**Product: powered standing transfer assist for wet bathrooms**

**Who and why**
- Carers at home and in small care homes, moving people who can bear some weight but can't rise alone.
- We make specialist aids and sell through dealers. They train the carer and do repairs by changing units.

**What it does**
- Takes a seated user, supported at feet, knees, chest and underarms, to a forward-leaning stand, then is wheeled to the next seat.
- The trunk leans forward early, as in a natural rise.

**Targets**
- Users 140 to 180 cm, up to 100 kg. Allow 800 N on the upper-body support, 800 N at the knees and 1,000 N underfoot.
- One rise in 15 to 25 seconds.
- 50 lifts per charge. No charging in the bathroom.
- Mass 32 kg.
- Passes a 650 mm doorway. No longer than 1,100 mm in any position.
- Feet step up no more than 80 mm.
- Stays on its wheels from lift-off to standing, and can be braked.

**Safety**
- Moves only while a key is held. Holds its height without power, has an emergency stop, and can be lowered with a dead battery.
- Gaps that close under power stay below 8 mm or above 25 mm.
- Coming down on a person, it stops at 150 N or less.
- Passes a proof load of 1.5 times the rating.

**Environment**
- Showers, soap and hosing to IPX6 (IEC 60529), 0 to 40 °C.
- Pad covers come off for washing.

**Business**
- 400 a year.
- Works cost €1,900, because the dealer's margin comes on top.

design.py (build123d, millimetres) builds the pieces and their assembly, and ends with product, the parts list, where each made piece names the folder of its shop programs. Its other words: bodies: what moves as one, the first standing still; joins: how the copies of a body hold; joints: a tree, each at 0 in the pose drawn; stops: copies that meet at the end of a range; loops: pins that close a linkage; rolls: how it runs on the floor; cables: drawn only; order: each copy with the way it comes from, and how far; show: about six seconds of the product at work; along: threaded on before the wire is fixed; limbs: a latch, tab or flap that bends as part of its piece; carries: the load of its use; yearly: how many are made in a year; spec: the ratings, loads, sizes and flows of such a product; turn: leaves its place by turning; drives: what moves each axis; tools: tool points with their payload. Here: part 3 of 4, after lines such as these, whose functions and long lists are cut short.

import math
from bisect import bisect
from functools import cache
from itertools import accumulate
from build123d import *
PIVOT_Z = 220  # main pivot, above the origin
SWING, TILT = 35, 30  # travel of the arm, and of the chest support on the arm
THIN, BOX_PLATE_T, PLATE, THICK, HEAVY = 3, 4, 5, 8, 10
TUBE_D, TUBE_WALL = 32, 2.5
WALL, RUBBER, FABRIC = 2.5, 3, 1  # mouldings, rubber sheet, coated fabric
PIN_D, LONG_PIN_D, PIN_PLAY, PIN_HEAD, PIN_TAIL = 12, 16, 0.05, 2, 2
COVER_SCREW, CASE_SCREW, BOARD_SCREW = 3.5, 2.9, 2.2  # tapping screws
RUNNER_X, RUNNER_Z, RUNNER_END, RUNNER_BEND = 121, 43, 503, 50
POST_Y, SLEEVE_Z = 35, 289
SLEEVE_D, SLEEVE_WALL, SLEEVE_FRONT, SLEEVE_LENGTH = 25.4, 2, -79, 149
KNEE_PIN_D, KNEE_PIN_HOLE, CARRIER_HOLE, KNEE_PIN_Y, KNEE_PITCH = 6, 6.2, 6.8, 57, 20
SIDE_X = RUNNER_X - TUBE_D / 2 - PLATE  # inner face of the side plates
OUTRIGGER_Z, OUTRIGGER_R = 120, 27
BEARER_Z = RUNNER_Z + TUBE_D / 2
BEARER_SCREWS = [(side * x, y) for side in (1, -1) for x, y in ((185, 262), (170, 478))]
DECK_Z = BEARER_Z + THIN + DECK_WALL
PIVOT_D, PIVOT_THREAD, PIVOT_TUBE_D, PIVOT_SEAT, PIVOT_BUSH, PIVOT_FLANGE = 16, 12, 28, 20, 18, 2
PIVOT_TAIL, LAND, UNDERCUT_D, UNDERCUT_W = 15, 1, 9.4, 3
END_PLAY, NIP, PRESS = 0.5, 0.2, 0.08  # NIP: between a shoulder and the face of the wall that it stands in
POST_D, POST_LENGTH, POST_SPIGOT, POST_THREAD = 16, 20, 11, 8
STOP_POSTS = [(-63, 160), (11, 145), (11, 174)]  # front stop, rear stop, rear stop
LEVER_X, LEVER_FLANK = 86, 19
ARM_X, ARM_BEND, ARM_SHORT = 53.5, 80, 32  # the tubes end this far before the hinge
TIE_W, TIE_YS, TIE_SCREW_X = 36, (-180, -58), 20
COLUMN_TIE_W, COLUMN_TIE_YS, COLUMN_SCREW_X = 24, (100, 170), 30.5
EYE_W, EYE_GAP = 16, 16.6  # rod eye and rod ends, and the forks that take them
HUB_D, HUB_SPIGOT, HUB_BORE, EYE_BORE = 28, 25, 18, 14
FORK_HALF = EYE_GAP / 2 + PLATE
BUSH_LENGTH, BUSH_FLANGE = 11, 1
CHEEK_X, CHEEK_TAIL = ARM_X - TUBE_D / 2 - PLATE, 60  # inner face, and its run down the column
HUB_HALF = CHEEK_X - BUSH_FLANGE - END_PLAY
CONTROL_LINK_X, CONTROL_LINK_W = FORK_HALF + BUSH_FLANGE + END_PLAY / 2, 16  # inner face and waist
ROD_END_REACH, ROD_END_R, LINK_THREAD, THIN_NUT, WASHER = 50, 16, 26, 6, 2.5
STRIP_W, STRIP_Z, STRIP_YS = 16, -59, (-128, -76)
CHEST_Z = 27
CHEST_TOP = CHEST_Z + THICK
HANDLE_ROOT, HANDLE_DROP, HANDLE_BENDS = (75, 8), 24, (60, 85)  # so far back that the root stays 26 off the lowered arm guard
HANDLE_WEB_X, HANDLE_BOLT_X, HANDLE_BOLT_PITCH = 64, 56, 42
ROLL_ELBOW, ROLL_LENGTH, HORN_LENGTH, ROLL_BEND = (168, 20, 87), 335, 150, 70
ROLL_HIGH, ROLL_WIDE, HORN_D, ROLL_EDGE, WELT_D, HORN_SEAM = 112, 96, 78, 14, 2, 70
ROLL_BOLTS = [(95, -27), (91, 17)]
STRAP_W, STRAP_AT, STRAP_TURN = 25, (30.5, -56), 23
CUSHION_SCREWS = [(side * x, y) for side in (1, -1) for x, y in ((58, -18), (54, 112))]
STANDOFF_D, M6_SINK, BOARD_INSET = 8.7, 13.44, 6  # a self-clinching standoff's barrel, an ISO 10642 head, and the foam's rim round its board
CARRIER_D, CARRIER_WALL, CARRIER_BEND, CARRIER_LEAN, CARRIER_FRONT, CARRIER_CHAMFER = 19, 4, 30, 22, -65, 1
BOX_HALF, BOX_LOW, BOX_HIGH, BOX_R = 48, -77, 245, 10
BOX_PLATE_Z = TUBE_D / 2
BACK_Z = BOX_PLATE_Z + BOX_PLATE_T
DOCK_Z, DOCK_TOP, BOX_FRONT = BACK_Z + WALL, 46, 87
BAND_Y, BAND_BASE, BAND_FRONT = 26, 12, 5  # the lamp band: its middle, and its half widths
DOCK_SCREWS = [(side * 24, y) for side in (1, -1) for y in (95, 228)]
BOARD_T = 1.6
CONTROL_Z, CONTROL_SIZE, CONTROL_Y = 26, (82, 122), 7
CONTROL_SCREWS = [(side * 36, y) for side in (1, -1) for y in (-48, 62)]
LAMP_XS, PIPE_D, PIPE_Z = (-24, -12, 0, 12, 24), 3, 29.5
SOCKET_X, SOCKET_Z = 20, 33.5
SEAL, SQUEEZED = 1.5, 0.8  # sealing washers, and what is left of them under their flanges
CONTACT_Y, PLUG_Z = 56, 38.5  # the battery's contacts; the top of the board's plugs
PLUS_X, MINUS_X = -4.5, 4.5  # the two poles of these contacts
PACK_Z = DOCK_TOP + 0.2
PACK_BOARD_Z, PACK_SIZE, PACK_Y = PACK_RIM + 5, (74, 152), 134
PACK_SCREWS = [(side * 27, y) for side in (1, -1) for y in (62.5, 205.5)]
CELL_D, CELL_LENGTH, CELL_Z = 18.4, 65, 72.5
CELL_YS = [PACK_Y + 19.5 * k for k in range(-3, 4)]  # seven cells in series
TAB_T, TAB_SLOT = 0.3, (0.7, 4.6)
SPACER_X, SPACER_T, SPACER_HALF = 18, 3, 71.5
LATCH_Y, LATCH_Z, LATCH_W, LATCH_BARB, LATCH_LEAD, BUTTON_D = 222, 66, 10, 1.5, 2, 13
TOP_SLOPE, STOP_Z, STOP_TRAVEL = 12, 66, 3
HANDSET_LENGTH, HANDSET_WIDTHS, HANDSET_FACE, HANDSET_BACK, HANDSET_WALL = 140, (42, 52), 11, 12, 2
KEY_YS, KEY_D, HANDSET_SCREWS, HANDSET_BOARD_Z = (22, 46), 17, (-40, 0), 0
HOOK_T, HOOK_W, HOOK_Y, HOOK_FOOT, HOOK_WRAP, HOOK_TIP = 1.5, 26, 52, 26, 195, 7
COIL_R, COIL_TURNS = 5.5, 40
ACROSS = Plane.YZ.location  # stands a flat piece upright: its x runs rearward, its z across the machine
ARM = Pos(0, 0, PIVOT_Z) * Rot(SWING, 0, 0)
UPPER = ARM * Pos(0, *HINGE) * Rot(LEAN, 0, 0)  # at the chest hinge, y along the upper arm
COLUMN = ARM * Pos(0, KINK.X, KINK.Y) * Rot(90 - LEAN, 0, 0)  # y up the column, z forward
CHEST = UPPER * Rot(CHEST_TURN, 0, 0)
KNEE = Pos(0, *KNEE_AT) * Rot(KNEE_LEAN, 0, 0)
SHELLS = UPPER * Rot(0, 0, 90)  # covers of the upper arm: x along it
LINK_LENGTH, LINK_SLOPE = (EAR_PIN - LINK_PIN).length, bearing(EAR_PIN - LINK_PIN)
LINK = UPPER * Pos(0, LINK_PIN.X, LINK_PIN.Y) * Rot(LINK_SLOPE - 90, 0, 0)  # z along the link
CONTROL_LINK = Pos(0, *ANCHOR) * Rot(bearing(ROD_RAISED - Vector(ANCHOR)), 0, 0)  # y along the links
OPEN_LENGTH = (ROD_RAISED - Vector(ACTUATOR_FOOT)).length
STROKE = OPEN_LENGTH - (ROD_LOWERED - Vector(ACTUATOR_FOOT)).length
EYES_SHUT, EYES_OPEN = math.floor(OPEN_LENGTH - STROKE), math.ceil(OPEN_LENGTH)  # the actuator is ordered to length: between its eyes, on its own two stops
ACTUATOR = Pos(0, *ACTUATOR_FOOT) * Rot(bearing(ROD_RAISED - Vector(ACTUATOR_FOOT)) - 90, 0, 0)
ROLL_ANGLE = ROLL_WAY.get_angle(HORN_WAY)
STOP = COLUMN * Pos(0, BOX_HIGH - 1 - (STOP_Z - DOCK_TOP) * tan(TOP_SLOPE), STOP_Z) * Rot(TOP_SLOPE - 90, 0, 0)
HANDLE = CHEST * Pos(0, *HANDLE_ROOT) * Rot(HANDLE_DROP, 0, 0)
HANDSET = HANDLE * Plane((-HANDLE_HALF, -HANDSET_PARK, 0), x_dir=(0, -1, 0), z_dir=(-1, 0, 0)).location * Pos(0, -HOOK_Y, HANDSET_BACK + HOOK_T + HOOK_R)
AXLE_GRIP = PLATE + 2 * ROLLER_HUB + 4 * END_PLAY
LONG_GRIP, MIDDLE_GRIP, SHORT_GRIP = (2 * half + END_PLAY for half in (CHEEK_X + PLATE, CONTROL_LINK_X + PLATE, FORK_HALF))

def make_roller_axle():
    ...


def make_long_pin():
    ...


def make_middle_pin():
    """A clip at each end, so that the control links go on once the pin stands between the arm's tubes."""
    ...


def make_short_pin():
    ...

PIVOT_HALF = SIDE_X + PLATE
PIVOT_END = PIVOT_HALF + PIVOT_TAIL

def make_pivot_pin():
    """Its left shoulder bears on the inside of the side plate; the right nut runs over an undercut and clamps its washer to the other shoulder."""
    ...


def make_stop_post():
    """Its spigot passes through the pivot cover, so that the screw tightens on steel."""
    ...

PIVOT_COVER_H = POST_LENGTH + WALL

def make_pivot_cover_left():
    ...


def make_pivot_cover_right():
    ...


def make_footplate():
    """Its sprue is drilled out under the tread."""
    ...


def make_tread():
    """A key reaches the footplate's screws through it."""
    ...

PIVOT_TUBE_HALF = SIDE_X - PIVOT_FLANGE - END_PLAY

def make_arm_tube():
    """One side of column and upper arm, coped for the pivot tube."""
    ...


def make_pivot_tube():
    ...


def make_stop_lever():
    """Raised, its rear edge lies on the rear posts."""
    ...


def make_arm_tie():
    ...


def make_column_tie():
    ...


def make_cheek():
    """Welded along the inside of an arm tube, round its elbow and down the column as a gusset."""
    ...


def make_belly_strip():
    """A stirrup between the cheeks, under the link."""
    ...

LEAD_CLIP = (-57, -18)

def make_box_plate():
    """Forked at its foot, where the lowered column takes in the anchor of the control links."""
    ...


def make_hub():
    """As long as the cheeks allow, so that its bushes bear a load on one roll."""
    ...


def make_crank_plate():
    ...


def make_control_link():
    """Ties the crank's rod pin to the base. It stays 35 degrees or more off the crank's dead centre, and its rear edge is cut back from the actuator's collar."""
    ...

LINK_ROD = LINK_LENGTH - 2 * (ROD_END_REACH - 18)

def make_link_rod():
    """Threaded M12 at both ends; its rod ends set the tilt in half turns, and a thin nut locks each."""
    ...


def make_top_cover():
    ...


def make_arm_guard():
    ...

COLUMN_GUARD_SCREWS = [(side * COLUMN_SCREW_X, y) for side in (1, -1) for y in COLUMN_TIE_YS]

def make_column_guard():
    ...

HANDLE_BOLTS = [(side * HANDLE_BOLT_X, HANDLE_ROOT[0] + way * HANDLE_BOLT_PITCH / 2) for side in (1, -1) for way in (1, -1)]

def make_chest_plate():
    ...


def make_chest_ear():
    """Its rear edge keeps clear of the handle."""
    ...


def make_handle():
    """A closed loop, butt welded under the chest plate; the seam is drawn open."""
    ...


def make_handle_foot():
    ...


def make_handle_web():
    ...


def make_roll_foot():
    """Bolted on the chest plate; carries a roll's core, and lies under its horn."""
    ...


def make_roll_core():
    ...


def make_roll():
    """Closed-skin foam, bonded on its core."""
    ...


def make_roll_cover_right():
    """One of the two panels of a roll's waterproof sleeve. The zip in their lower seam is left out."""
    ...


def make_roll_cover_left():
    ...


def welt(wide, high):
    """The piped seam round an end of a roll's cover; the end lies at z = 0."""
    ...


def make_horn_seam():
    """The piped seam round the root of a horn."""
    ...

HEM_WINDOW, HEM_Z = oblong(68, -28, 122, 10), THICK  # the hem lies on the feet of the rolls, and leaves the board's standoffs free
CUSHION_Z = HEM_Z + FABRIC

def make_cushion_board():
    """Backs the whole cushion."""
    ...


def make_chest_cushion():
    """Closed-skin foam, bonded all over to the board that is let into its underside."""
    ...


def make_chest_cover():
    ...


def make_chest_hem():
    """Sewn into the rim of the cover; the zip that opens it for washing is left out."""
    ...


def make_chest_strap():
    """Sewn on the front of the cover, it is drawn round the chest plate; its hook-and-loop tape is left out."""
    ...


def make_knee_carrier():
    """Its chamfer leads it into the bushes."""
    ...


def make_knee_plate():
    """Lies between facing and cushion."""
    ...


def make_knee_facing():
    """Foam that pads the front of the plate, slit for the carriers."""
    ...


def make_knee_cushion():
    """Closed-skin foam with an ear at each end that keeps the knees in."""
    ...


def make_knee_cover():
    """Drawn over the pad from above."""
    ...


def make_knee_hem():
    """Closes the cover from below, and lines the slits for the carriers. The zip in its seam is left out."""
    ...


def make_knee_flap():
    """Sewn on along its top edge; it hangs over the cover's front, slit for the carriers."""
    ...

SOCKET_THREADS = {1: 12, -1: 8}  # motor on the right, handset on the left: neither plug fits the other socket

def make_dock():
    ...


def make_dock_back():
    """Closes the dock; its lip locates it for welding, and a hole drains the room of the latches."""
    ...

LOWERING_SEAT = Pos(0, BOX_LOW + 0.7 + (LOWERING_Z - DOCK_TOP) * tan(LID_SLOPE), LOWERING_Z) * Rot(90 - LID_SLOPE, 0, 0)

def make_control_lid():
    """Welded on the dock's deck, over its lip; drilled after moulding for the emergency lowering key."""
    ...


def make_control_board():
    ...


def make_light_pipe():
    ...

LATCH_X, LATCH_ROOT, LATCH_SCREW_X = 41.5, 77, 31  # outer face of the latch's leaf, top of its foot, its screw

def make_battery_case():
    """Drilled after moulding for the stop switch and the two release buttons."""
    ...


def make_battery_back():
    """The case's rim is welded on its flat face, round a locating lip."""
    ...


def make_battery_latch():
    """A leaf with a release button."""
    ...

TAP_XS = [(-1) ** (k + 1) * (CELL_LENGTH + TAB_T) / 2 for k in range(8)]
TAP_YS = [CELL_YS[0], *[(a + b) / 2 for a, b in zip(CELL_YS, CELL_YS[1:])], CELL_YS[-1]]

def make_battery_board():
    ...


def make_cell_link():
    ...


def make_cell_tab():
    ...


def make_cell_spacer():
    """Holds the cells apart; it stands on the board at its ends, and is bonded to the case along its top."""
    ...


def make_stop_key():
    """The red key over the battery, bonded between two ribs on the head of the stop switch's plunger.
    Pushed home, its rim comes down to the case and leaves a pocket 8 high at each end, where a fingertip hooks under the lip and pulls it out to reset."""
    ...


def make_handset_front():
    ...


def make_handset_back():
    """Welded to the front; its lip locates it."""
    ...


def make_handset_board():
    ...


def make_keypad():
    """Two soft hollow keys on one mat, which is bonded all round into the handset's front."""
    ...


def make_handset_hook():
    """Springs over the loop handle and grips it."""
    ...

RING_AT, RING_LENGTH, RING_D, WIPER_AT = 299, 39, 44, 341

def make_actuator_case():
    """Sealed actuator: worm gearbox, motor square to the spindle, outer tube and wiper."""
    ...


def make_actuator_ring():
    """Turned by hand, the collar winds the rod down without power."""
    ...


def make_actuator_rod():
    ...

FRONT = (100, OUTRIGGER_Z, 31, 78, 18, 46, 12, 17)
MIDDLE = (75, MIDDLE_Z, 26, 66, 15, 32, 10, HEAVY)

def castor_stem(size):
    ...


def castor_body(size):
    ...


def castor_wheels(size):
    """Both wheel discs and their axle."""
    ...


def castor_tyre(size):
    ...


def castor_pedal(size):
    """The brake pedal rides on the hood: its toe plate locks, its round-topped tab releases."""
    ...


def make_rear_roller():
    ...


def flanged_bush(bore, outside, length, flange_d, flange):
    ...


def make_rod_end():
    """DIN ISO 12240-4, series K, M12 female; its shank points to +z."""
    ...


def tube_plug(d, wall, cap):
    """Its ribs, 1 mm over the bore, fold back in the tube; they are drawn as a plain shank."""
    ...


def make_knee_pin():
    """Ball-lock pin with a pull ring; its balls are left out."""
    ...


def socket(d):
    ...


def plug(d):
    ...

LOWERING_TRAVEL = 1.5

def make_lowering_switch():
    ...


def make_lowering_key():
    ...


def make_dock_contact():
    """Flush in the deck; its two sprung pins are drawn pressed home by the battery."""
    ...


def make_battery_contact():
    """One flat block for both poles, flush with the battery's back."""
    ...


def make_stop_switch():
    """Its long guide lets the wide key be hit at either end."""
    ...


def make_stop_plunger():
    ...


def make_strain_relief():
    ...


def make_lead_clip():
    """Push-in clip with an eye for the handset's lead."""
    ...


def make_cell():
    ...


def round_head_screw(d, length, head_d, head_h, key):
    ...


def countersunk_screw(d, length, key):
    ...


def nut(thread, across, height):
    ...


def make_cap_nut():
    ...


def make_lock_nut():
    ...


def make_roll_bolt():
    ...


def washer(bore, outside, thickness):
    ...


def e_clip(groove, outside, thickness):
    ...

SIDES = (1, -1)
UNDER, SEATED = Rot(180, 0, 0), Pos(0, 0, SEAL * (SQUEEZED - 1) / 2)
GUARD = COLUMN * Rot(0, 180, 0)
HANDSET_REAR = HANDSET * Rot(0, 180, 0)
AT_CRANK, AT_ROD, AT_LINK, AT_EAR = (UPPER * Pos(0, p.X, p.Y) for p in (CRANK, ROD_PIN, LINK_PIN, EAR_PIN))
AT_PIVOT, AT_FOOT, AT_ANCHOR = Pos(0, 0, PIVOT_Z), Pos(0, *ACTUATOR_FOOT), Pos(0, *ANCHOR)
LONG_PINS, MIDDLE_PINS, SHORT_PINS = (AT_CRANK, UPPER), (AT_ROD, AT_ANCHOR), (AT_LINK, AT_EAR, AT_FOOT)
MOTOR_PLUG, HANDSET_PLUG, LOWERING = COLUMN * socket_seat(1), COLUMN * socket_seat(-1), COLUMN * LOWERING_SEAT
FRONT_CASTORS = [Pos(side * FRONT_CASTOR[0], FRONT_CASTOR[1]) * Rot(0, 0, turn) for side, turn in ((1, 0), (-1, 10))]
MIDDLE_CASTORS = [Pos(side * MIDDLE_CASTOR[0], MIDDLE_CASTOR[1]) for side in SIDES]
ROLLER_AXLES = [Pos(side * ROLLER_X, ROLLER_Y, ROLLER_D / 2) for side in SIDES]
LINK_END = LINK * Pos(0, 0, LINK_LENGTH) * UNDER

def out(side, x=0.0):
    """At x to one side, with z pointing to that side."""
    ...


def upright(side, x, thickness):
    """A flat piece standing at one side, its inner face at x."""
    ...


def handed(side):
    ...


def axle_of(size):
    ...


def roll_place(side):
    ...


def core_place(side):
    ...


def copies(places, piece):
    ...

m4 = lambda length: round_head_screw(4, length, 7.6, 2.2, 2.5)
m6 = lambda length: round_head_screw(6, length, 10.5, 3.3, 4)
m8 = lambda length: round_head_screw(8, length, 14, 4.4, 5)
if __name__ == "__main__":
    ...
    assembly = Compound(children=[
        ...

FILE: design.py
        *copies([*[Pos(s * RUNNER_X, RUNNER_END, RUNNER_Z) * Rot(-90, 0, 0) for s in SIDES], *[UPPER * Pos(s * ARM_X, -ARM_SHORT, 0) * Rot(-90, 0, 0) for s in SIDES]], tube_plug(TUBE_D, TUBE_WALL, 3)),  # Tube plug
        *copies([axle * out(s, PLATE / 2 + END_PLAY) for axle in ROLLER_AXLES for s in SIDES], make_rear_roller()),  # Rear roller
        *copies([axle * out(1, -AXLE_GRIP / 2) for axle in ROLLER_AXLES], make_roller_axle()),  # Roller axle
        *copies([axle * out(1, AXLE_GRIP / 2 + 0.02) for axle in ROLLER_AXLES], e_clip(6, 12, 0.7)),  # Axle clip
        *copies(FRONT_CASTORS, castor_stem(FRONT)),  # Front castor stem
        *copies(FRONT_CASTORS, castor_body(FRONT)),  # Front castor body
        *copies([c * axle_of(FRONT) * out(1) for c in FRONT_CASTORS], castor_wheels(FRONT)),  # Front castor wheels
        *copies([c * axle_of(FRONT) * out(s, (FRONT[3] - FRONT[4]) / 2) for c in FRONT_CASTORS for s in SIDES], castor_tyre(FRONT)),  # Front castor tyre
        *copies([c * axle_of(FRONT) for c in FRONT_CASTORS], castor_pedal(FRONT)),  # Front castor pedal
        *copies(MIDDLE_CASTORS, castor_stem(MIDDLE)),  # Middle castor stem
        *copies(MIDDLE_CASTORS, castor_body(MIDDLE)),  # Middle castor body
        *copies([c * axle_of(MIDDLE) * out(1) for c in MIDDLE_CASTORS], castor_wheels(MIDDLE)),  # Middle castor wheels
        *copies([c * axle_of(MIDDLE) * out(s, (MIDDLE[3] - MIDDLE[4]) / 2) for c in MIDDLE_CASTORS for s in SIDES], castor_tyre(MIDDLE)),  # Middle castor tyre
        *copies([c * axle_of(MIDDLE) for c in MIDDLE_CASTORS], castor_pedal(MIDDLE)),  # Middle castor pedal
        *copies([*[c * Pos(0, 0, OUTRIGGER_Z + PLATE) for c in FRONT_CASTORS], *[AT_PIVOT * out(s, SIDE_X + PLATE + WASHER) for s in SIDES]], make_cap_nut()),  # Cap nut
        *copies([AT_PIVOT * out(s, SIDE_X + PLATE) for s in SIDES], washer(13, 24, WASHER)),  # Washer
        AT_PIVOT * out(1) * make_pivot_pin(),  # Pivot pin-1
        *copies([Pos(0, y, z) * out(s, SIDE_X - POST_LENGTH) for s in SIDES for y, z in STOP_POSTS], make_stop_post()),  # Stop post
        *copies([Pos(0, y, z) * out(s, SIDE_X + PLATE) for s in SIDES for y, z in STOP_POSTS], m8(16)),  # Post screw
        Pos(SIDE_X, 0, PIVOT_Z) * handed(-1) * ACROSS * make_pivot_cover_right(),  # Pivot cover right-1
        Pos(-SIDE_X, 0, PIVOT_Z) * ACROSS * make_pivot_cover_left(),  # Pivot cover left-1
        *copies([Pos(0, y, z) * out(-s, PIVOT_COVER_H + NIP - SIDE_X) for s in SIDES for y, z in STOP_POSTS], m8(10)),  # Pivot cover screw
        Pos(0, 0, 0) * make_footplate(),  # Footplate-1
        *copies([Pos(x, y, DECK_Z) for x, y in BEARER_SCREWS], countersunk_screw(4, 12, 2.5)),  # Footplate screw
        *copies([Pos(x, y, BEARER_Z) * UNDER for x, y in BEARER_SCREWS], make_lock_nut()),  # Footplate nut
        Pos(0, 0, DECK_Z) * make_tread(),  # Tread-1

        *copies([ARM * Pos(s * ARM_X, 0, 0) * ACROSS for s in SIDES], make_arm_tube()),  # Arm tube
        ARM * out(1) * make_pivot_tube(),  # Pivot tube-1
        *copies([ARM * out(s, PIVOT_TUBE_HALF) for s in SIDES], flanged_bush(PIVOT_D + 0.08, PIVOT_SEAT + PRESS, PIVOT_BUSH, 24, PIVOT_FLANGE)),  # Pivot bush
        *copies([AT_PIVOT * upright(s, LEVER_X, HEAVY) for s in SIDES], make_stop_lever()),  # Stop lever
        *copies([UPPER * Pos(0, y, -HEAVY / 2) for y in TIE_YS], make_arm_tie()),  # Arm tie
        *copies([COLUMN * Pos(0, y, -PLATE / 2) for y in COLUMN_TIE_YS], make_column_tie()),  # Column tie
        *copies([UPPER * upright(s, CHEEK_X, PLATE) for s in SIDES], make_cheek()),  # Cheek
        *copies([UPPER * Pos(0, y, STRIP_Z) for y in STRIP_YS], make_belly_strip()),  # Belly strip
        COLUMN * Pos(0, 0, BOX_PLATE_Z) * make_box_plate(),  # Box plate-1
        *copies([AT_CRANK * upright(s, EYE_GAP / 2, PLATE) for s in SIDES], make_crank_plate()),  # Crank plate
        *copies([AT_CRANK * out(1), CHEST * out(1)], make_hub()),  # Hub
        *copies([hub * out(s, HUB_HALF) for hub in (AT_CRANK, CHEST) for s in SIDES], flanged_bush(LONG_PIN_D, HUB_BORE + PRESS, BUSH_LENGTH, 24, BUSH_FLANGE)),  # Hub bush
        *copies([CONTROL_LINK * upright(s, CONTROL_LINK_X, PLATE) for s in SIDES], make_control_link()),  # Control link
        *copies([p * out(-s, -CONTROL_LINK_X) for s in SIDES for p in MIDDLE_PINS], flanged_bush(PIN_D, EYE_BORE + PRESS, PLATE, 20, BUSH_FLANGE)),  # Link bush
        *copies([p * out(1, -LONG_GRIP / 2 + END_PLAY / 2) for p in LONG_PINS], make_long_pin()),  # Long pin
        *copies([p * out(1) for p in MIDDLE_PINS], make_middle_pin()),  # Middle pin
        *copies([p * out(1, -FORK_HALF) for p in SHORT_PINS], make_short_pin()),  # Short pin
        *copies([p * out(s, x + 0.02) for pins, s, x in ((MIDDLE_PINS, 1, MIDDLE_GRIP / 2), (SHORT_PINS, 1, SHORT_GRIP - FORK_HALF), (MIDDLE_PINS, -1, MIDDLE_GRIP / 2)) for p in pins], e_clip(9, 18.5, 1.1)),  # Pin clip
        *copies([p * out(1, (LONG_GRIP + END_PLAY) / 2 + 0.02) for p in LONG_PINS], e_clip(12, 23, 1.3)),  # Long pin clip
        LINK * Pos(0, 0, (LINK_LENGTH - LINK_ROD) / 2) * make_link_rod(),  # Link rod-1
        *copies([LINK, LINK_END], make_rod_end()),  # Rod end
        *copies([end * Pos(0, 0, ROD_END_REACH) for end in (LINK, LINK_END)], nut(12, 18, THIN_NUT)),  # Link nut
        ACTUATOR * make_actuator_case(),  # Actuator case-1
        ACTUATOR * make_actuator_ring(),  # Actuator ring-1
        ACTUATOR * Pos(0, 0, OPEN_LENGTH) * make_actuator_rod(),  # Actuator rod-1
        AT_ROD * out(1, -EYE_W / 2) * washer(PIN_D, EYE_BORE, EYE_W),  # Eye bush-1
        SHELLS * make_top_cover(),  # Top cover-1
        *copies([UPPER * Pos(s * TIE_SCREW_X, y, -HEAVY / 2) * UNDER for y in TIE_YS for s in SIDES], round_head_screw(COVER_SCREW, 19, 7, 2.6, 2)),  # Cover screw
        SHELLS * make_arm_guard(),  # Arm guard-1
        GUARD * make_column_guard(),  # Column guard-1
        *copies([*[UPPER * Pos(0, y, STRIP_Z - WALL) * UNDER for y in STRIP_YS], *[GUARD * Pos(x, y, PLATE / 2 + WALL) for x, y in COLUMN_GUARD_SCREWS]], m4(8)),  # Guard screw
        *copies([COLUMN * Pos(x, y, DOCK_Z + WALL) for x, y in DOCK_SCREWS], m4(10)),  # Dock screw

        CHEST * Pos(0, 0, CHEST_Z) * make_chest_plate(),  # Chest plate-1
        *copies([CHEST * upright(s, EYE_GAP / 2, PLATE) for s in SIDES], make_chest_ear()),  # Chest ear
        HANDLE * handed(-1) * make_handle(),  # Handle-1
        *copies([CHEST * Pos(s * HANDLE_BOLT_X, HANDLE_ROOT[0], CHEST_Z - PLATE) * handed(s) for s in SIDES], make_handle_foot()),  # Handle foot
        *copies([CHEST * Pos(s * (HANDLE_WEB_X + PLATE / 2), *HANDLE_ROOT) * handed(w) * upright(1, -PLATE / 2, PLATE) for s in SIDES for w in SIDES], make_handle_web()),  # Handle web
        *copies([CHEST * Pos(x, y, CHEST_Z - PLATE) * UNDER for x, y in HANDLE_BOLTS], m6(12)),  # Handle screw
        *copies([CHEST * Pos(0, 0, CHEST_TOP), CHEST * Pos(0, 0, CHEST_TOP + THICK) * Rot(0, 180, 0)], make_roll_foot()),  # Roll foot

        *copies([core_place(s) for s in SIDES], make_roll_core()),  # Roll core
        *copies([CHEST * Pos(s * x, y, CHEST_Z) * UNDER for s in SIDES for x, y in ROLL_BOLTS], washer(8.4, 24, 2)),  # Roll washer
        *copies([CHEST * Pos(s * x, y, CHEST_Z - 2) * UNDER for s in SIDES for x, y in ROLL_BOLTS], make_roll_bolt()),  # Roll bolt
        *copies([roll_place(s) for s in SIDES], make_roll()),  # Roll
        *copies([roll_place(s) for s in SIDES], make_roll_cover_right()),  # Roll cover right
        *copies([roll_place(s) for s in SIDES], make_roll_cover_left()),  # Roll cover left
        *copies([roll_place(s) * Pos(ROLL_LENGTH, 0, 0) * ACROSS for s in SIDES], welt(ROLL_WIDE, ROLL_HIGH)),  # Roll welt
        *copies([roll_place(s) * Rot(0, 0, ROLL_ANGLE) * Pos(HORN_LENGTH, 0, 0) * ACROSS for s in SIDES], welt(HORN_D, HORN_D + 0.1)),  # Horn welt
        *copies([roll_place(s) * Rot(0, 0, ROLL_ANGLE) * Pos(HORN_LENGTH - HORN_SEAM, 0, 0) * ACROSS for s in SIDES], make_horn_seam()),  # Horn seam
        CHEST * Pos(0, 0, CHEST_TOP + CUSHION_Z) * make_cushion_board(),  # Cushion board-1
        *copies([CHEST * Pos(x, y, CHEST_TOP + CUSHION_Z + THIN) * UNDER for x, y in CUSHION_SCREWS], washer(6, STANDOFF_D, CUSHION_Z + THIN)),  # Standoff
        *copies([CHEST * Pos(x, y, CHEST_Z) * UNDER for x, y in CUSHION_SCREWS], countersunk_screw(6, 16, 4)),  # Cushion screw
        CHEST * Pos(0, 0, CHEST_TOP) * make_chest_cushion(),  # Chest cushion-1
        CHEST * Pos(0, 0, CHEST_TOP) * make_chest_cover(),  # Chest cover-1
        CHEST * Pos(0, 0, CHEST_TOP + HEM_Z) * make_chest_hem(),  # Chest hem-1
        *copies([CHEST * Pos(s * STRAP_AT[0], STRAP_AT[1], CHEST_TOP) * Rot(0, 0, -s * STRAP_TURN) for s in SIDES], make_chest_strap()),  # Chest strap

        *copies([Pos(s * RUNNER_X, 0, 0) * ACROSS for s in SIDES], make_knee_carrier()),  # Knee carrier
        KNEE * make_knee_plate(),  # Knee plate-1
        KNEE * make_knee_cushion(),  # Knee cushion-1
        KNEE * make_knee_facing(),  # Knee facing-1
        KNEE * make_knee_cover(),  # Knee cover-1
        KNEE * make_knee_hem(),  # Knee hem-1
        KNEE * make_knee_flap(),  # Knee flap-1
        *copies([Pos(0, KNEE_PIN_Y, SLEEVE_Z) * out(s, RUNNER_X + SLEEVE_D / 2) for s in SIDES], make_knee_pin()),  # Knee pin

        COLUMN * make_dock(),  # Dock-1
        COLUMN * Pos(0, 0, BACK_Z) * make_dock_back(),  # Dock back-1
        COLUMN * make_control_lid(),  # Control lid-1
        COLUMN * Pos(0, CONTROL_Y, CONTROL_Z) * make_control_board(),  # Control board-1
        *copies([COLUMN * Pos(x, BAND_Y, PIPE_Z) for x in LAMP_XS], make_light_pipe()),  # Light pipe
        MOTOR_PLUG * socket(SOCKET_THREADS[1]),  # Socket-1
        HANDSET_PLUG * socket(SOCKET_THREADS[-1]),  # Handset socket-1
        LOWERING * make_lowering_switch(),  # Lowering switch-1
        LOWERING * make_lowering_key(),  # Lowering key-1
        *copies([seat * Pos(0, 0, -WALL - THIN_NUT) for seat in (MOTOR_PLUG, LOWERING)], nut(12, 18, THIN_NUT)),  # Socket nut
        HANDSET_PLUG * Pos(0, 0, -WALL - 4) * nut(8, 13, 4),  # Handset nut-1
        *copies([seat * SEATED for seat in (MOTOR_PLUG, LOWERING)], washer(12, 16, SEAL)),  # Socket seal
        HANDSET_PLUG * SEATED * washer(8, 12, SEAL),  # Handset seal-1
        MOTOR_PLUG * plug(SOCKET_THREADS[1]),  # Plug-1
        HANDSET_PLUG * plug(SOCKET_THREADS[-1]),  # Handset plug-1
        COLUMN * Pos(0, CONTACT_Y, DOCK_TOP) * make_dock_contact(),  # Dock contact-1
        COLUMN * Pos(*LEAD_CLIP, BACK_Z) * make_lead_clip(),  # Lead clip-1
        COLUMN * make_battery_case(),  # Battery case-1
        COLUMN * make_battery_back(),  # Battery back-1
        COLUMN * Pos(0, PACK_Y, PACK_BOARD_Z) * make_battery_board(),  # Battery board-1
        COLUMN * Pos(0, CONTACT_Y, PACK_Z) * make_battery_contact(),  # Battery contact-1
        *copies([COLUMN * Pos(0, y, CELL_Z) * out((-1) ** k, -CELL_LENGTH / 2) for k, y in enumerate(CELL_YS)], make_cell()),  # Cell
        *copies([COLUMN * Pos(TAP_XS[k] - TAB_T / 2, TAP_YS[k], CELL_Z) * ACROSS for k in range(1, 7)], make_cell_link()),  # Cell link
        *copies([COLUMN * Pos(TAP_XS[k] - TAB_T / 2, TAP_YS[k], CELL_Z) * ACROSS for k in (0, 7)], make_cell_tab()),  # Cell tab
        *copies([COLUMN * Pos(0, PACK_Y, CELL_Z) * upright(s, SPACER_X, SPACER_T) for s in SIDES], make_cell_spacer()),  # Cell spacer
        *copies([COLUMN * Pos(0, LATCH_Y, 0) * handed(s) for s in SIDES], make_battery_latch()),  # Battery latch
        STOP * make_stop_switch(),  # Stop switch-1
        STOP * Pos(0, 0, -WALL * math.cos(math.radians(TOP_SLOPE)) - 3) * nut(16, 19, 3),  # Switch nut-1
        STOP * SEATED * washer(16, 20, SEAL),  # Switch seal-1
        STOP * make_stop_plunger(),  # Stop plunger-1
        STOP * make_stop_key(),  # Stop key-1
        *copies([*[COLUMN * Pos(x, y, CONTROL_Z) * UNDER for x, y in CONTROL_SCREWS], *[COLUMN * Pos(s * LATCH_SCREW_X, LATCH_Y, LATCH_ROOT - 3) * UNDER for s in SIDES]], round_head_screw(CASE_SCREW, 9.5, 5.5, 2.4, 1.8)),  # Case screw
        *copies([*[COLUMN * Pos(x, y, PACK_BOARD_Z + BOARD_T) for x, y in PACK_SCREWS], *[HANDSET * Pos(0, y, HANDSET_BOARD_Z) * UNDER for y in HANDSET_SCREWS]], round_head_screw(BOARD_SCREW, 6.5, 4.2, 1.8, 1.4)),  # Board screw

        HANDSET * make_handset_front(),  # Handset front-1
        HANDSET_REAR * make_handset_back(),  # Handset back-1
        HANDSET * Pos(0, 0, HANDSET_BOARD_Z) * make_handset_board(),  # Handset board-1
        HANDSET * make_keypad(),  # Keypad-1
        HANDSET_REAR * Pos(0, HOOK_Y, HANDSET_BACK) * make_handset_hook(),  # Handset hook-1
        HANDSET * Pos(0, -HANDSET_LENGTH / 2, 0) * Rot(90, 0, 0) * make_strain_relief(),  # Strain relief-1
    ])


# ================================================================ product
def spot(frame, *v):
    return [round(c, 3) for c in (frame * Pos(*v or (0, 0, 0))).position]


def way(frame, *v):
    return [round(c, 5) for c in ((frame * Pos(*v)).position - frame.position).normalized()]


def each(name, *numbers):
    """Copies by number; with one number, all copies up to it."""
    return [f"{name}-{k}" for k in (range(1, numbers[0] + 1) if len(numbers) == 1 else numbers)]


def one(*names):
    return [f"{name}-1" for name in names]


def made(material, finish, *names, **more):
    return {name: {"folder": name.lower().replace(" ", "_"), "material": material, "finish": finish, **more} for name in names}


def thread(male, d, pitch, start, end):
    return {"male": male, "d": d, "pitch": pitch, "from": [0, 0, start], "to": [0, 0, end]}


def joined(how, firsts, seconds):
    return [[a, b, how] for a in firsts for b in seconds]


def paired(how, firsts, seconds):
    return [[a, b, how] for a, b in zip(firsts, seconds)]


def put(names, direction=None, travel=60):
    return {"put": [names] if isinstance(names, str) else names, **({"from": list(direction), "travel": travel} if direction else {})}


def put_by(name, *moves):
    return {"put": [name], "path": [[round(c * length, 3) for c in direction] for direction, length in moves]}


def hinge(name, on, moves, place, axis=(1, 0, 0), **more):
    return {"name": name, "type": "hinge", "on": on, "moves": moves, "at": spot(place), "axis": list(axis), **more}


def slide(name, on, moves, place, axis, travel, **more):
    return {"name": name, "type": "slide", "on": on, "moves": moves, "at": spot(place), "axis": list(axis), "range": travel, **more}


def lead(d, finish, *stations):
    """A cable through stations (body, frame, point, direction)."""
    return {"d": d, "finish": finish, "through": [[body, spot(frame, *p), way(frame, *v)] for body, frame, p, v in stations]}


def coil(body, *points):
    """Stations of a coiled lead that hangs in a loop through three points."""
    a, b, c = map(Vector, points)
    loop, side, count = Edge.make_spline([a, b, c], [Vector(-0.2, -0.1, -1), Vector(-0.05, -0.15, 1)]), (a - b).cross(c - b), 4 * COIL_TURNS
    frames = [Plane(loop @ (k / count), x_dir=side.cross(loop % (k / count)), z_dir=loop % (k / count)).location * Rot(0, 0, 90 * k) for k in range(count + 1)]
    lead_in = [min(1, k / 3, (count - k) / 3) for k in range(count + 1)]
    return [(body, frame, (COIL_R * share, 0, 0), (0, 2 * math.pi * COIL_R * share, loop.length / COIL_TURNS)) for frame, share in zip(frames, lead_in)]


def wire(d, colour, body, frame, *stations):
    return lead(d, f"{colour} plastic", *[(body, frame, *station) for station in stations])


def castor_pieces(name, size, unit, grams):
    """The stem and the plastic cover of its swivel are one piece."""
    looks = {"stem": ("#35a8dc plastic", "stainless steel 304"), "body": (WHITE, "PA6"), "wheels": (WHITE, "PA6"), "tyre": ("#596066 rubber", "TPU"), "pedal": ("#c8202c plastic", "PA6")}
    pieces = {f"{name} {part}": {"bought": unit, "finish": finish, "material": material, "grams": g} for (part, (finish, material)), g in zip(looks.items(), grams)}
    pieces[f"{name} stem"]["threads"] = [thread(True, size[6], {10: 1.5, 12: 1.75}[size[6]], size[1], size[1] + size[7])]
    return pieces


def castor_parts(name, k):
    return [f"{name} {part}-{k}" for part in ("stem", "body", "wheels", "pedal")] + each(f"{name} tyre", 2 * k - 1, 2 * k)


STEEL, COAT, BARE = "stainless steel 304", "#eeeef0 paint", "stainless steel"
WHITE, GREY, BLUE, LILAC, PAD = "#e9edee plastic", "#b9c4c4 plastic", "#86a0f0 plastic", "#d2c0e4 plastic", "#5f7fe0 rubber"
ACTUATOR_UNIT = (f"patient-lift linear actuator 24 V 7 A, 6000 N push, 4000 N pull, 9000 N at rest, 5 mm/s, {EYES_OPEN - EYES_SHUT} mm stroke, {EYES_SHUT} mm between eyes when shut, "
                 "self-locking worm and trapezoidal screw with safety nut, two adjustable limit switches with a mechanical stop behind each, "
                 "signal contact that opens at 200 N of pull, adjustable mid-stroke contact, hand lowering ring, IPX6")
STOP_UNIT = "push-pull stop switch 16 mm, push to open, pull with 20 N to reset, long guide, 4.8 mm push-on tabs, 30 V 16 A, IP67"
LOWERING_UNIT = "momentary push switch 12 mm, spring return, 30 V 1 A, IP67"
WORLD, UP, DOWN, RIGHT, LEFT, FORE, AFT = Pos(), (0, 0, 1), (0, 0, -1), (1, 0, 0), (-1, 0, 0), (0, -1, 0), (0, 1, 0)
OUTWARD = (RIGHT, LEFT)
CORES = list(zip((-1.5, -0.5, 0.5, 1.5), ("red", "white", "green", "black")))
CASTORS = [(f"{row} {side}", f"{row.title()} castor", k, place, size) for row, places, size in (("front", FRONT_CASTORS, FRONT), ("middle", MIDDLE_CASTORS, MIDDLE)) for k, (side, place) in enumerate(zip(("right", "left"), places), 1)]
box_front, box_back = way(COLUMN, 0, 0, 1), way(COLUMN, 0, 0, -1)
arm_up, arm_down, link_aft, link_fore = way(UPPER, 0, 0, 1), way(UPPER, 0, 0, -1), way(LINK, 0, 0, 1), way(LINK, 0, 0, -1)
chest_up, chest_down = way(CHEST, 0, 0, 1), way(CHEST, 0, 0, -1)
STOP_TABS = (COLUMN.inverse() * STOP * Pos(0, 0, -26)).position
LOOP_Y, LOOP_Z = CELL_YS[-1] + 6, (CELL_Z + CELL_D / 2 + BOX_FRONT - WALL) / 2  # the leads' way between the cells and the front of the case
handset_down, LOWERED = way(HANDSET, 0, 0, -1), round(-STROKE, 2)

product = {
    "name": "Powered standing transfer assist",
    "yearly": 400,
    "pieces": {
        **made(STEEL, COAT, "Runner", "Knee sleeve", "Cross member", "Actuator lug", "Side plate right", "Side plate left", "Outrigger gusset", "Bridge", "Anchor lug", "Castor gusset", "Castor plate", "Foot bearer", "Roller bracket"),
        **made(STEEL, COAT, "Arm tube", "Pivot tube", "Stop lever", "Arm tie", "Column tie", "Cheek", "Belly strip", "Box plate", "Handle", "Handle foot", "Handle web"),
        **made(STEEL, BARE, "Crank plate", "Hub", "Control link", "Chest plate", "Chest ear", "Roll foot", "Roll core", "Knee carrier", "Knee plate"),
        **made("stainless steel 316", BARE, "Roller axle", "Long pin", "Middle pin", "Short pin"),
        **made("stainless steel 316", BARE, "Pivot pin", threads=[thread(True, 12, 1.75, PIVOT_END, PIVOT_HALF + LAND + UNDERCUT_W), thread(True, 12, 1.75, -PIVOT_END, -PIVOT_HALF)]),
        **made("stainless steel 316", BARE, "Link rod", threads=[thread(True, 12, 1.75, 0, LINK_THREAD), thread(True, 12, 1.75, LINK_ROD, LINK_ROD - LINK_THREAD)]),
        **made("stainless steel 316", BARE, "Stop post"),
        **made("aluminium 5052-H32", "aluminium", "Cushion board"),
        **made("ABS", BLUE, "Footplate", "Top cover"),
        **made("ABS", LILAC, "Arm guard", "Column guard", "Pivot cover right", "Pivot cover left"),
        **made("rubber EPDM", "#1b58b8 rubber", "Tread"),
        **made("foam", "#d8d8d0 rubber", "Roll", "Chest cushion", "Knee cushion", "Knee facing"),
        **made("fabric", PAD, "Roll cover right", "Roll cover left", "Chest cover", "Chest hem", "Knee cover", "Knee hem", "Knee flap"),  # polyurethane-coated knit
        **made("fabric", "#d9dde6 rubber", "Chest strap"),
        **{name: {"bought": "coated piping cord 2 mm, cut to length", "finish": PAD, "material": "fabric", "grams": 1} for name in ("Roll welt", "Horn welt", "Horn seam")},
        **made("ABS V0", GREY, "Dock", "Dock back", "Battery back"),
        **made("ABS V0", WHITE, "Control lid", "Battery case"),
        **made("ABS", "#e03428 plastic", "Stop key"),
        **made("PA12", GREY, "Battery latch"),
        **made("ABS V0", "black plastic", "Cell spacer"),
        **made("acrylic", "clear", "Light pipe"),
        **made("steel DC01", "steel", "Cell link", "Cell tab"),  # the strip is bought nickel plated
        **made("FR4", "green", "Control board", "Battery board", "Handset board"),
        **made("ABS", "#d5e0e0 plastic", "Handset front", "Handset back"),
        **made("ABS", "#d5e0e0 plastic", "Handset hook", flexible=True),
        **made("rubber EPDM", "#5f7fe0 rubber", "Keypad"),
        "Actuator case": {"bought": ACTUATOR_UNIT, "finish": "#c3c9c9 plastic", "material": "PA6-GF30", "grams": 2700},
        "Actuator ring": {"bought": ACTUATOR_UNIT, "finish": "#c3c9c9 plastic", "material": "PA6-GF30", "grams": 25},
        "Actuator rod": {"bought": ACTUATOR_UNIT, "finish": BARE, "material": STEEL, "grams": 500},
        "Eye bush": {"bought": ACTUATOR_UNIT, "finish": "bronze", "material": "phosphor bronze", "grams": 6},
        **castor_pieces("Front castor", FRONT, "twin-wheel swivel castor 100 mm, braked, 100 kg, stem M12", (110, 130, 170, 45, 20)),
        **castor_pieces("Middle castor", MIDDLE, "twin-wheel swivel castor 75 mm, braked, 75 kg, stem M10", (55, 60, 90, 22, 10)),
        "Rear roller": {"bought": "nylon roller with a polyurethane tread, 45 x 14, hub 22, bore 8, 40 kg", "finish": "#596066 plastic", "material": "PA6", "grams": 26},
        "Pivot bush": {"bought": "flanged polymer plain bearing 16 x 20 x 20", "finish": "#4a4a4a plastic", "material": "acetal (POM)", "grams": 4},
        "Hub bush": {"bought": "flanged polymer plain bearing 16 x 18 x 12, 80 MPa", "finish": "#4a4a4a plastic", "material": "acetal (POM)", "grams": 1},  # a fibre-filled bearing grade
        "Link bush": {"bought": "flanged polymer plain bearing 12 x 14 x 6, 80 MPa", "finish": "#4a4a4a plastic", "material": "acetal (POM)", "grams": 0.6},
        "Front liner": {"bought": "polymer plain bearing 20 x 22 x 30", "finish": "#4a4a4a plastic", "material": "acetal (POM)", "grams": 3},
        "Rear liner": {"bought": "flanged polymer plain bearing 20 x 22 x 9", "finish": "#4a4a4a plastic", "material": "acetal (POM)", "grams": 1},
        "Rod end": {"bought": "stainless rod end M12 female, DIN ISO 12240-4 K, PTFE lined", "finish": BARE, "material": STEEL, "grams": 105, "threads": [thread(False, 12, 1.75, ROD_END_REACH, ROD_END_REACH - 22)]},
        "Sleeve cap": {"bought": "ribbed tube plug 25.4 x 2", "finish": WHITE, "material": "LDPE", "grams": 4},
        "Tube plug": {"bought": "ribbed tube plug 32 x 2.5", "finish": WHITE, "material": "LDPE", "grams": 5},
        "Knee pin": {"bought": "stainless ball-lock pin 6 x 30 with ring", "finish": BARE, "material": STEEL, "grams": 18},
        "Socket": {"bought": "keyed panel socket M12, 4 poles, 12 A, IP67", "finish": GREY, "material": "PBT-GF30", "grams": 9, "threads": [thread(True, 12, 1, -12, 0), thread(True, 12, 1, 11, 2.5)]},
        "Plug": {"bought": "keyed cable plug M12, 4 poles, 12 A, IP67", "finish": GREY, "material": "PBT-GF30", "grams": 12, "threads": [thread(False, 12, 1, 3, 11.2)]},
        "Handset socket": {"bought": "keyed panel socket M8, 4 poles, 3 A, IP67", "finish": GREY, "material": "PBT-GF30", "grams": 4, "threads": [thread(True, 8, 1, -12, 0), thread(True, 8, 1, 11, 2.5)]},
        "Handset plug": {"bought": "keyed cable plug M8, 4 poles, 3 A, IP67", "finish": GREY, "material": "PBT-GF30", "grams": 6, "threads": [thread(False, 8, 1, 3, 11.2)]},
        "Lowering switch": {"bought": LOWERING_UNIT, "finish": "black plastic", "material": "PBT-GF30", "grams": 5, "threads": [thread(True, 12, 1, -12, 0)]},
        "Lowering key": {"bought": LOWERING_UNIT, "finish": "#e8c020 plastic", "material": "PBT-GF30", "grams": 1},
        "Dock contact": {"bought": "sprung pin connector, 2 poles, 30 V 15 A, sealed", "finish": "black plastic", "material": "PBT-GF30", "grams": 4},
        "Battery contact": {"bought": "pad connector for sprung pins, 2 poles, 30 V 15 A, with a sealing lip", "finish": "black plastic", "material": "PBT-GF30", "grams": 5},
        "Stop switch": {"bought": STOP_UNIT, "finish": "black plastic", "material": "PBT-GF30", "grams": 12, "threads": [thread(True, 16, 1, -14, 0)]},
        "Stop plunger": {"bought": STOP_UNIT, "finish": BARE, "material": STEEL, "grams": 20},
        "Switch nut": {"bought": "panel nut M16 x 1", "finish": "nickel", "material": "brass C360", "grams": 3, "threads": [thread(False, 16, 1, 0, 3)]},
        "Socket seal": {"bought": "sealing washer 12 x 16 x 1.5", "finish": "black rubber", "material": "rubber EPDM", "grams": 0.1},
        "Handset seal": {"bought": "sealing washer 8 x 12 x 1.5", "finish": "black rubber", "material": "rubber EPDM", "grams": 0.1},
        "Switch seal": {"bought": "sealing washer 16 x 20 x 1.5", "finish": "black rubber", "material": "rubber EPDM", "grams": 0.1},
        "Strain relief": {"bought": "cable bend guard for 4 mm cord", "finish": "#b9c4c4 rubber", "material": "TPE", "grams": 1},
        "Lead clip": {"bought": "push-in cable clip for a 5 mm hole in 4 mm plate", "finish": WHITE, "material": "PA6", "grams": 1},
        "Cell": {"bought": "high-drain lithium-ion cell, 18 x 65, 3.67 V, 2.5 Ah, 20 A, plated steel can", "material": "steel DC01", "finish": "#3f8f5f plastic", "grams": 46},
        # Fasteners are A4 stainless. Cap nuts, middle castors, posts, handle, cushion and rolls are screwed up with threadlocker, which is not listed
        "Cap nut": {"bought": "DIN1587 M12", "finish": COAT},
        **{name: {"bought": size, "finish": BARE} for name, size in {
            "Washer": "ISO7089 M12", "Link nut": "ISO4035 M12", "Socket nut": "ISO4035 M12x1", "Handset nut": "ISO4035 M8x1", "Long pin clip": "DIN6799 12", "Pin clip": "DIN6799 9", "Axle clip": "DIN6799 6", "Roll bolt": "ISO4017 M8x18",
            "Post screw": "ISO7380 M8x16", "Pivot cover screw": "ISO7380 M8x10", "Handle screw": "ISO7380 M6x12", "Guard screw": "ISO7380 M4x8", "Dock screw": "ISO7380 M4x10",
            "Cushion screw": "ISO10642 M6x16", "Standoff": "STANDOFF M6x12", "Footplate screw": "ISO10642 M4x12", "Footplate nut": "ISO10511 M4", "Cover screw": "TAPPING 3.5x19", "Case screw": "TAPPING 2.9x9.5", "Board screw": "TAPPING 2.2x6.5"}.items()},
        "Roll washer": {"bought": "large washer ISO 7093 M8, stainless", "finish": BARE, "material": STEEL, "grams": 6},
    },
    "bodies": {
        "base": each("Runner", 2),
        "arm": [*each("Arm tube", 2), *each("Pivot bush", 2), *each("Stop lever", 2), *each("Arm tie", 2), *each("Column tie", 2), *each("Cheek", 2), *each("Belly strip", 2), *each("Tube plug", 3, 4), *each("Long pin", 2), *each("Long pin clip", 2),
                *one("Pivot tube", "Box plate", "Top cover", "Arm guard", "Column guard"), *each("Cover screw", 4), *each("Guard screw", 6), *each("Dock screw", 4),
                *one("Dock", "Dock back", "Control lid", "Control board", "Dock contact", "Lead clip"), *each("Light pipe", 5), *each("Socket nut", 2), *each("Socket seal", 2), *each("Case screw", 6),
                *one("Socket", "Plug", "Handset socket", "Handset nut", "Handset seal", "Handset plug", "Lowering switch"),
                # with both its buttons pressed, the battery tips out and slides up from its toe hooks, for charging; it is listed with the arm
                *one("Battery case", "Battery back", "Battery board", "Battery contact", "Stop switch", "Switch nut", "Switch seal"), *each("Cell", 7), *each("Cell link", 6), *each("Cell tab", 2), *each("Cell spacer", 2), *each("Battery latch", 2), *each("Board screw", 4)],
        "chest": [*one("Chest plate", "Handle", "Cushion board", "Chest cushion", "Chest cover", "Chest hem"), *each("Standoff", 4), *each("Cushion screw", 4), *each("Chest ear", 2), "Hub-2", *each("Hub bush", 3, 4), "Short pin-2", "Pin clip-4", *each("Handle foot", 2), *each("Handle web", 4), *each("Handle screw", 4),
                  *each("Roll foot", 2), *each("Roll core", 2), *each("Roll washer", 4), *each("Roll bolt", 4), *each("Roll", 2), *each("Roll cover right", 2), *each("Roll cover left", 2), *each("Roll welt", 2), *each("Horn welt", 2), *each("Horn seam", 2), *each("Chest strap", 2),
                  *one("Handset front", "Handset back", "Handset board", "Keypad", "Handset hook", "Strain relief"), *each("Board screw", 5, 6)],
        "crank": [*each("Crank plate", 2), "Hub-1", *each("Hub bush", 2), "Middle pin-1", "Short pin-1", *each("Pin clip", 1, 3, 6)],
        "right control link": ["Control link-1", *each("Link bush", 1, 2)],
        "left control link": ["Control link-2", *each("Link bush", 3, 4)],
        "link": ["Link rod-1", *each("Rod end", 2), *each("Link nut", 2)],
        "actuator": ["Actuator case-1"],
        "lowering ring": ["Actuator ring-1"],
        "rod": one("Actuator rod", "Eye bush"),
        "knee pad": [*each("Knee carrier", 2), *one("Knee plate", "Knee cushion", "Knee facing", "Knee cover", "Knee hem", "Knee flap")],
        "right pin": ["Knee pin-1"],
        "left pin": ["Knee pin-2"],
        "stop key": one("Stop plunger", "Stop key"),
        "lowering key": ["Lowering key-1"],
        **{f"{where} castor": [f"{name} body-{k}"] for where, name, k, _, _ in CASTORS},
        **{f"{where} pedal": [f"{name} pedal-{k}"] for where, name, k, _, _ in CASTORS},
        **{f"{where} wheel": [f"{name} wheels-{k}", *each(f"{name} tyre", 2 * k - 1, 2 * k)] for where, name, k, _, _ in CASTORS},
        **{f"roller {k}": [f"Rear roller-{k}"] for k in range(1, 5)},
    },
    "joins": [
        # TIG welds
        *joined("weld", each("Runner", 2), one("Cross member", "Foot bearer")), ["Actuator lug-1", "Cross member-1", "weld"],
        *paired("weld", each("Runner", 2) * 3, [*each("Knee sleeve", 2), "Side plate right-1", "Side plate left-1", *each("Roller bracket", 2)]),
        *joined("weld", each("Roller bracket", 2), ["Foot bearer-1"]), *joined("weld", [*one("Side plate right", "Side plate left"), *each("Anchor lug", 2)], ["Bridge-1"]),
        *paired("weld", each("Outrigger gusset", 2) * 2, [*each("Runner", 2), *one("Side plate right", "Side plate left")]),
        *[join for k in (1, 2) for join in joined("weld", each("Castor gusset", 2 * k - 1, 2 * k), [f"Runner-{k}", f"Castor plate-{k}"])],
        *joined("weld", each("Arm tube", 2), [*one("Pivot tube", "Box plate"), *each("Column tie", 2)]), *paired("weld", each("Cheek", 2), each("Arm tube", 2)),
        *joined("weld", each("Stop lever", 2), ["Pivot tube-1"]),
        *joined("weld", each("Cheek", 2), each("Arm tie", 2) + each("Belly strip", 2)),
        *joined("weld", each("Crank plate", 2), ["Hub-1"]), *joined("weld", each("Chest ear", 2), ["Hub-2", "Chest plate-1"]),
        *[join for k in (1, 2) for join in joined("weld", each("Handle web", 2 * k - 1, 2 * k), ["Handle-1", f"Handle foot-{k}"])],
        *paired("weld", each("Roll core", 2), each("Roll foot", 2)), *joined("weld", each("Knee carrier", 2), ["Knee plate-1"]),
        # spot welds on the cells; ultrasonic welds seal controller, battery and handset, each changed as a unit: their energy directors are left out
        *joined("weld", one("Dock back", "Control lid"), ["Dock-1"]), ["Battery back-1", "Battery case-1", "weld"], ["Handset back-1", "Handset front-1", "weld"],
        *paired("weld", each("Cell link", 6) * 2 + each("Cell tab", 2), each("Cell", 6) + each("Cell", 7)[1:] + each("Cell", 1, 7)),
        *joined("solder", each("Cell link", 6) + each("Cell tab", 2), ["Battery board-1"]),
        *joined("press", each("Pivot bush", 2), ["Pivot tube-1"]), *paired("press", each("Hub bush", 4), each("Hub", 1, 1, 2, 2)), *paired("press", each("Link bush", 4), each("Control link", 1, 1, 2, 2)),
        *paired("press", each("Front liner", 2) + each("Rear liner", 2), each("Knee sleeve", 2) * 2),
        *paired("press", each("Sleeve cap", 2) + each("Tube plug", 4), each("Knee sleeve", 2) + each("Runner", 2) + each("Arm tube", 2)),
        *joined("press", each("Standoff", 4), ["Cushion board-1"]),
        ["Lead clip-1", "Box plate-1", "snap"], *joined("snap", each("Battery latch", 2), ["Dock-1"]), ["Handset hook-1", "Handle-1", "clamp"],
        *paired("glue", one("Stop key", "Keypad"), one("Stop plunger", "Handset front")),
        *paired("glue", one("Tread", "Chest cushion", "Knee cushion", "Knee facing", "Handset hook", "Dock contact", "Battery contact"), one("Footplate", "Cushion board", "Knee plate", "Knee plate", "Handset back", "Dock", "Battery back")),
        *paired("glue", each("Roll", 2), each("Roll core", 2)), *joined("glue", each("Light pipe", 5), ["Dock-1"]), *joined("glue", each("Cell spacer", 2), [*each("Cell", 7), "Battery case-1"]),
        *paired("sew", each("Roll cover left", 2) + each("Roll welt", 2) + each("Horn welt", 2) + each("Horn seam", 2), each("Roll cover right", 2) * 4),
        *joined("sew", ["Chest hem-1", *each("Chest strap", 2)], ["Chest cover-1"]), *joined("sew", one("Knee hem", "Knee flap"), ["Knee cover-1"]),
    ],
    "joints": [
        # One freedom: the control links turn the crank by 30 degrees as the arm swings, so the self-locking actuator holds arm and support together at every height.
        # 100 kg at the middle of the rolls asks 5100 N of it at lift-off, 1500 N of the control links and 7800 N of the link; at the cushion, 3500 N
        hinge("swing", "base", "arm", AT_PIVOT, range=[-SWING, 0]),
        hinge("tilt", "arm", "chest", UPPER, range=[-TILT, 0]),
        hinge("crank", "arm", "crank", AT_CRANK),
        *[hinge(f"{hand} anchor", "base", f"{hand} control link", AT_ANCHOR) for hand in ("right", "left")],
        hinge("link", "crank", "link", AT_LINK),
        hinge("actuator foot", "base", "actuator", AT_FOOT),
        slide("lift", "actuator", "rod", AT_ROD, way(ACTUATOR, 0, 0, 1), [LOWERED, 0]),
        hinge("hand lowering", "actuator", "lowering ring", ACTUATOR * Pos(0, 0, RING_AT), way(ACTUATOR, 0, 0, 1), holds_by=one("Actuator ring", "Actuator case")),  # its clutch to the spindle is inside the unit
        slide("right pin", "base", "right pin", Pos(RUNNER_X, KNEE_PIN_Y, SLEEVE_Z), RIGHT, [0, 40], comes_out=True),
        slide("left pin", "base", "left pin", Pos(-RUNNER_X, KNEE_PIN_Y, SLEEVE_Z), LEFT, [0, 40], comes_out=True),
        slide("knee", "base", "knee pad", Pos(RUNNER_X, KNEE_PIN_Y, SLEEVE_Z), AFT, [-2, SLEEVE_FRONT + SLEEVE_LENGTH - CARRIER_FRONT], after={"right pin": 40, "left pin": 40}, holds_by=one("Knee pin", "Knee carrier"), comes_out=True),
        slide("stop", "arm", "stop key", STOP, way(STOP, 0, 0, 1), [-STOP_TRAVEL, 0], holds_by=one("Stop switch", "Stop plunger")),
        slide("emergency lowering", "arm", "lowering key", LOWERING, way(LOWERING, 0, 0, 1), [-LOWERING_TRAVEL, 0], holds_by=one("Lowering switch", "Lowering key")),
        *[hinge(f"{where} swivel", "base", f"{where} castor", place * Pos(0, 0, size[1] - 10), UP) for where, _, _, place, size in CASTORS],
        *[hinge(f"{where} wheel", f"{where} castor", f"{where} wheel", place * axle_of(size), way(place, 1, 0, 0)) for where, _, _, place, size in CASTORS],
        *[hinge(f"{where} brake", f"{where} castor", f"{where} pedal", place * axle_of(size), way(place, 1, 0, 0), range=[0, 15], holds_by=[f"{name} pedal-{k}", f"{name} body-{k}"]) for where, name, k, place, size in CASTORS],
        *[hinge(f"roller {k}", "base", f"roller {k}", ROLLER_AXLES[k > 2]) for k in range(1, 5)],
    ],
    "limbs": [{"name": name, "of": "Keypad-1", "box": [[-9, y - 9, 3], [9, y + 9, 13]], "at": spot(HANDSET, 0, y - 11, 8.4), "axis": way(HANDSET, -1, 0, 0), "range": [0, 3]} for name, y in zip(("sit key", "stand key"), KEY_YS)],
    "loops": [{"between": ["link", "chest"], "at": spot(AT_EAR), "axis": [1, 0, 0]},
              *[{"between": [body, "crank"], "at": spot(AT_ROD), "axis": [1, 0, 0]} for body in ("rod", "right control link", "left control link")]],
    "stops": [{"joint": "swing", "at": 0, "between": ["Stop lever-1", "Stop post-2"]}, {"joint": "swing", "at": -SWING, "between": ["Stop lever-1", "Stop post-1"]}],
    # The limit switches are set 0.5 inside the frame's end stops; the range runs to the stops
    # The actuator has no spare stroke: if a switch fails, it stalls on its own stop, just behind the frame's, and the frame takes only a small part of its force.
    # The rating is for pushing. Raised, the arm is over centre: a user who leans forward with 300 N, with 200 N on the handle, asks 3500 N of pull to start it down, and gets it.
    # Only in the lowest 35 of the stroke, where the support comes down on thighs and knee pad and the load always pushes, does 200 N of pull stop it: 130 N under the empty cushion
    "drives": [{"joint": "lift", "by": one("Actuator case", "Actuator rod"), "rated": 6000, "peak": 6800, "speed": 5, "brake": True}],
    "tools": [{"on": "Chest cushion-1", "at": spot(CHEST, 0, 25, 146), "payload_kg": 100}],
    # The support takes four fifths of a 100 kg user, on cushion or rolls; the footplate takes all of him once he stands, and his knees push as hard as his feet push back
    "carries": [{"on": ["Chest cushion-1"], "newtons": 800}, {"on": each("Roll", 2), "newtons": 800}, {"on": ["Tread-1"], "newtons": 1000}],
    "rolls": {"along": [0, -1, 0], "wheels": [*[[f"{where} wheel", *each(f"{name} tyre", 2 * k - 1, 2 * k)] for where, name, k, _, _ in CASTORS], *[[f"roller {k}", f"Rear roller-{k}"] for k in range(1, 5)]]},
    # Supply: seven lithium-ion cells, 25.7 V (29.4 full), 10 A at most, through the battery board's 15 A fuse and its switches, then the stop switch and the sprung contacts to the control board.
    # The battery is charged off the machine, through the same contacts; the charger is left out
    # Rails on the control board: 25.7 V, 7 A for the motor, behind a 10 A fuse; 5 V, 50 mA for controller, lamps, handset and the buzzer, which is heard through the sealed case.
    # Motor, with its two limit switches in series inside the actuator: relays K1 and K2 reverse it, Q3 starts it softly, and U2 cuts it at 8 A; M12 socket, motor lead.
    # Anti-trap loop: the actuator's pull contact, bridged by its mid-stroke contact above 35 of stroke; the motor lead's second pair, J5, an input of U2. Open, it stops lowering but not raising.
    # Emergency lowering: the key in the lid works K2 and Q4 from the 25.7 V rail, without U2, the handset or the anti-trap loop; with no power at all, the ring on the actuator is turned by hand.
    # Handset: two hold-to-run keys to inputs of U2; M8 socket, coiled lead. Stop switch: in the battery's plus lead, ahead of all the rest. The worm is the brake; there is no encoder.
    "cables": [
        # the motor lead hangs free in a drip loop, held only at its plug and at the actuator's gland
        lead(6, "#e4e8e8 rubber", ("arm", MOTOR_PLUG, (0, 0, 33), (0, 0, 1)), ("actuator", ACTUATOR, (-3, -214, 73), (-0.5, 0.4, -0.7)), ("actuator", ACTUATOR, (-22, -156, 54), (0, 1, 0))),
        lead(4, "#c9d0d0 rubber", ("arm", HANDSET_PLUG, (0, 0, 33), (0, 0, 1)), ("arm", COLUMN, (-42, -132, 36), (-1, 0, 0)), ("arm", COLUMN, (-62, -95, 30), (0, 1, 0)), ("arm", COLUMN, (*LEAD_CLIP, BACK_Z + 5.5), (0, 1, 0)),
             ("arm", COLUMN, (-72, 45, 32), (-1, 0, 0.5)), *coil("arm", (-85, -150, 245), (-140, -205, 128), (-204, -262, 285)), ("chest", HANDSET, (0, -HANDSET_LENGTH / 2 - 20, 0), (0, 1, 0))),
        # inside the cases: handset, contact to board, board to sockets and lowering key, pack to stop switch and contact
        *[wire(1, colour, "chest", HANDSET, ((k * 0.6, -HANDSET_LENGTH / 2 - 20, 0), AFT), ((k * 0.6, -HANDSET_LENGTH / 2 + 4, 0), AFT), ((k * 3, -56, 3.5), AFT), ((k * 3.6, -50, BOARD_T), (0, 1, -0.7))) for k, colour in CORES],
        # each lead of the dock's contact leaves its own pole; the black one crosses under the red one to J1's minus pin
        wire(2, "red", "arm", COLUMN, ((PLUS_X, CONTACT_Y - 4, 39), FORE), ((PLUS_X, BAND_Y, 39.5), FORE), ((-10, 8, 41), (-0.3, -1, 0)), ((-12, -2, PLUG_Z), (-0.1, -1, -0.6))),
        wire(2, "black", "arm", COLUMN, ((MINUS_X, CONTACT_Y - 4, 39), FORE), ((-1.5, 39, 36.5), (-0.6, -1, 0)), ((-7.5, BAND_Y, 37.5), (-0.3, -1, 0.2)), ((-14, 8, 41), (-0.3, -1, 0)), ((-16, -2, PLUG_Z), (-0.1, -1, -0.6))),
        *[wire(2, colour, "arm", COLUMN, ((x, -47, PLUG_Z), UP), ((x + 6.5, -47, 49), RIGHT), ((x + 12, -51, 41), (0, -0.5, -1)), ((x + 12, BOX_LOW + 12, SOCKET_Z), FORE)) for colour, x in (("brown", 6), ("blue", 10))],

        *[wire(1, colour, "arm", COLUMN, ((k * 2.5 - SOCKET_X, -48, PLUG_Z - 4), (0, -1, 1)), ((k * 2 - SOCKET_X, BOX_LOW + 12, SOCKET_Z), (0, -1, -0.5))) for k, colour in CORES],
        *[wire(1, "yellow", "arm", COLUMN, ((x + 25, -22, PLUG_Z - 4), UP), ((x + 20, -30 - x, 58), (-1, -0.5, 0.5)), (tuple((LOWERING_SEAT * Pos(x - 1, 0, -16)).position), FORE)) for x in (0, 2.5)],
        *[wire(1, "grey", "arm", COLUMN, ((x + 25, -47, PLUG_Z - 4), UP), ((x + 24, -53, 41), FORE), ((x + 19, BOX_LOW + 12, SOCKET_Z + 3), FORE)) for x in (0, 2)],
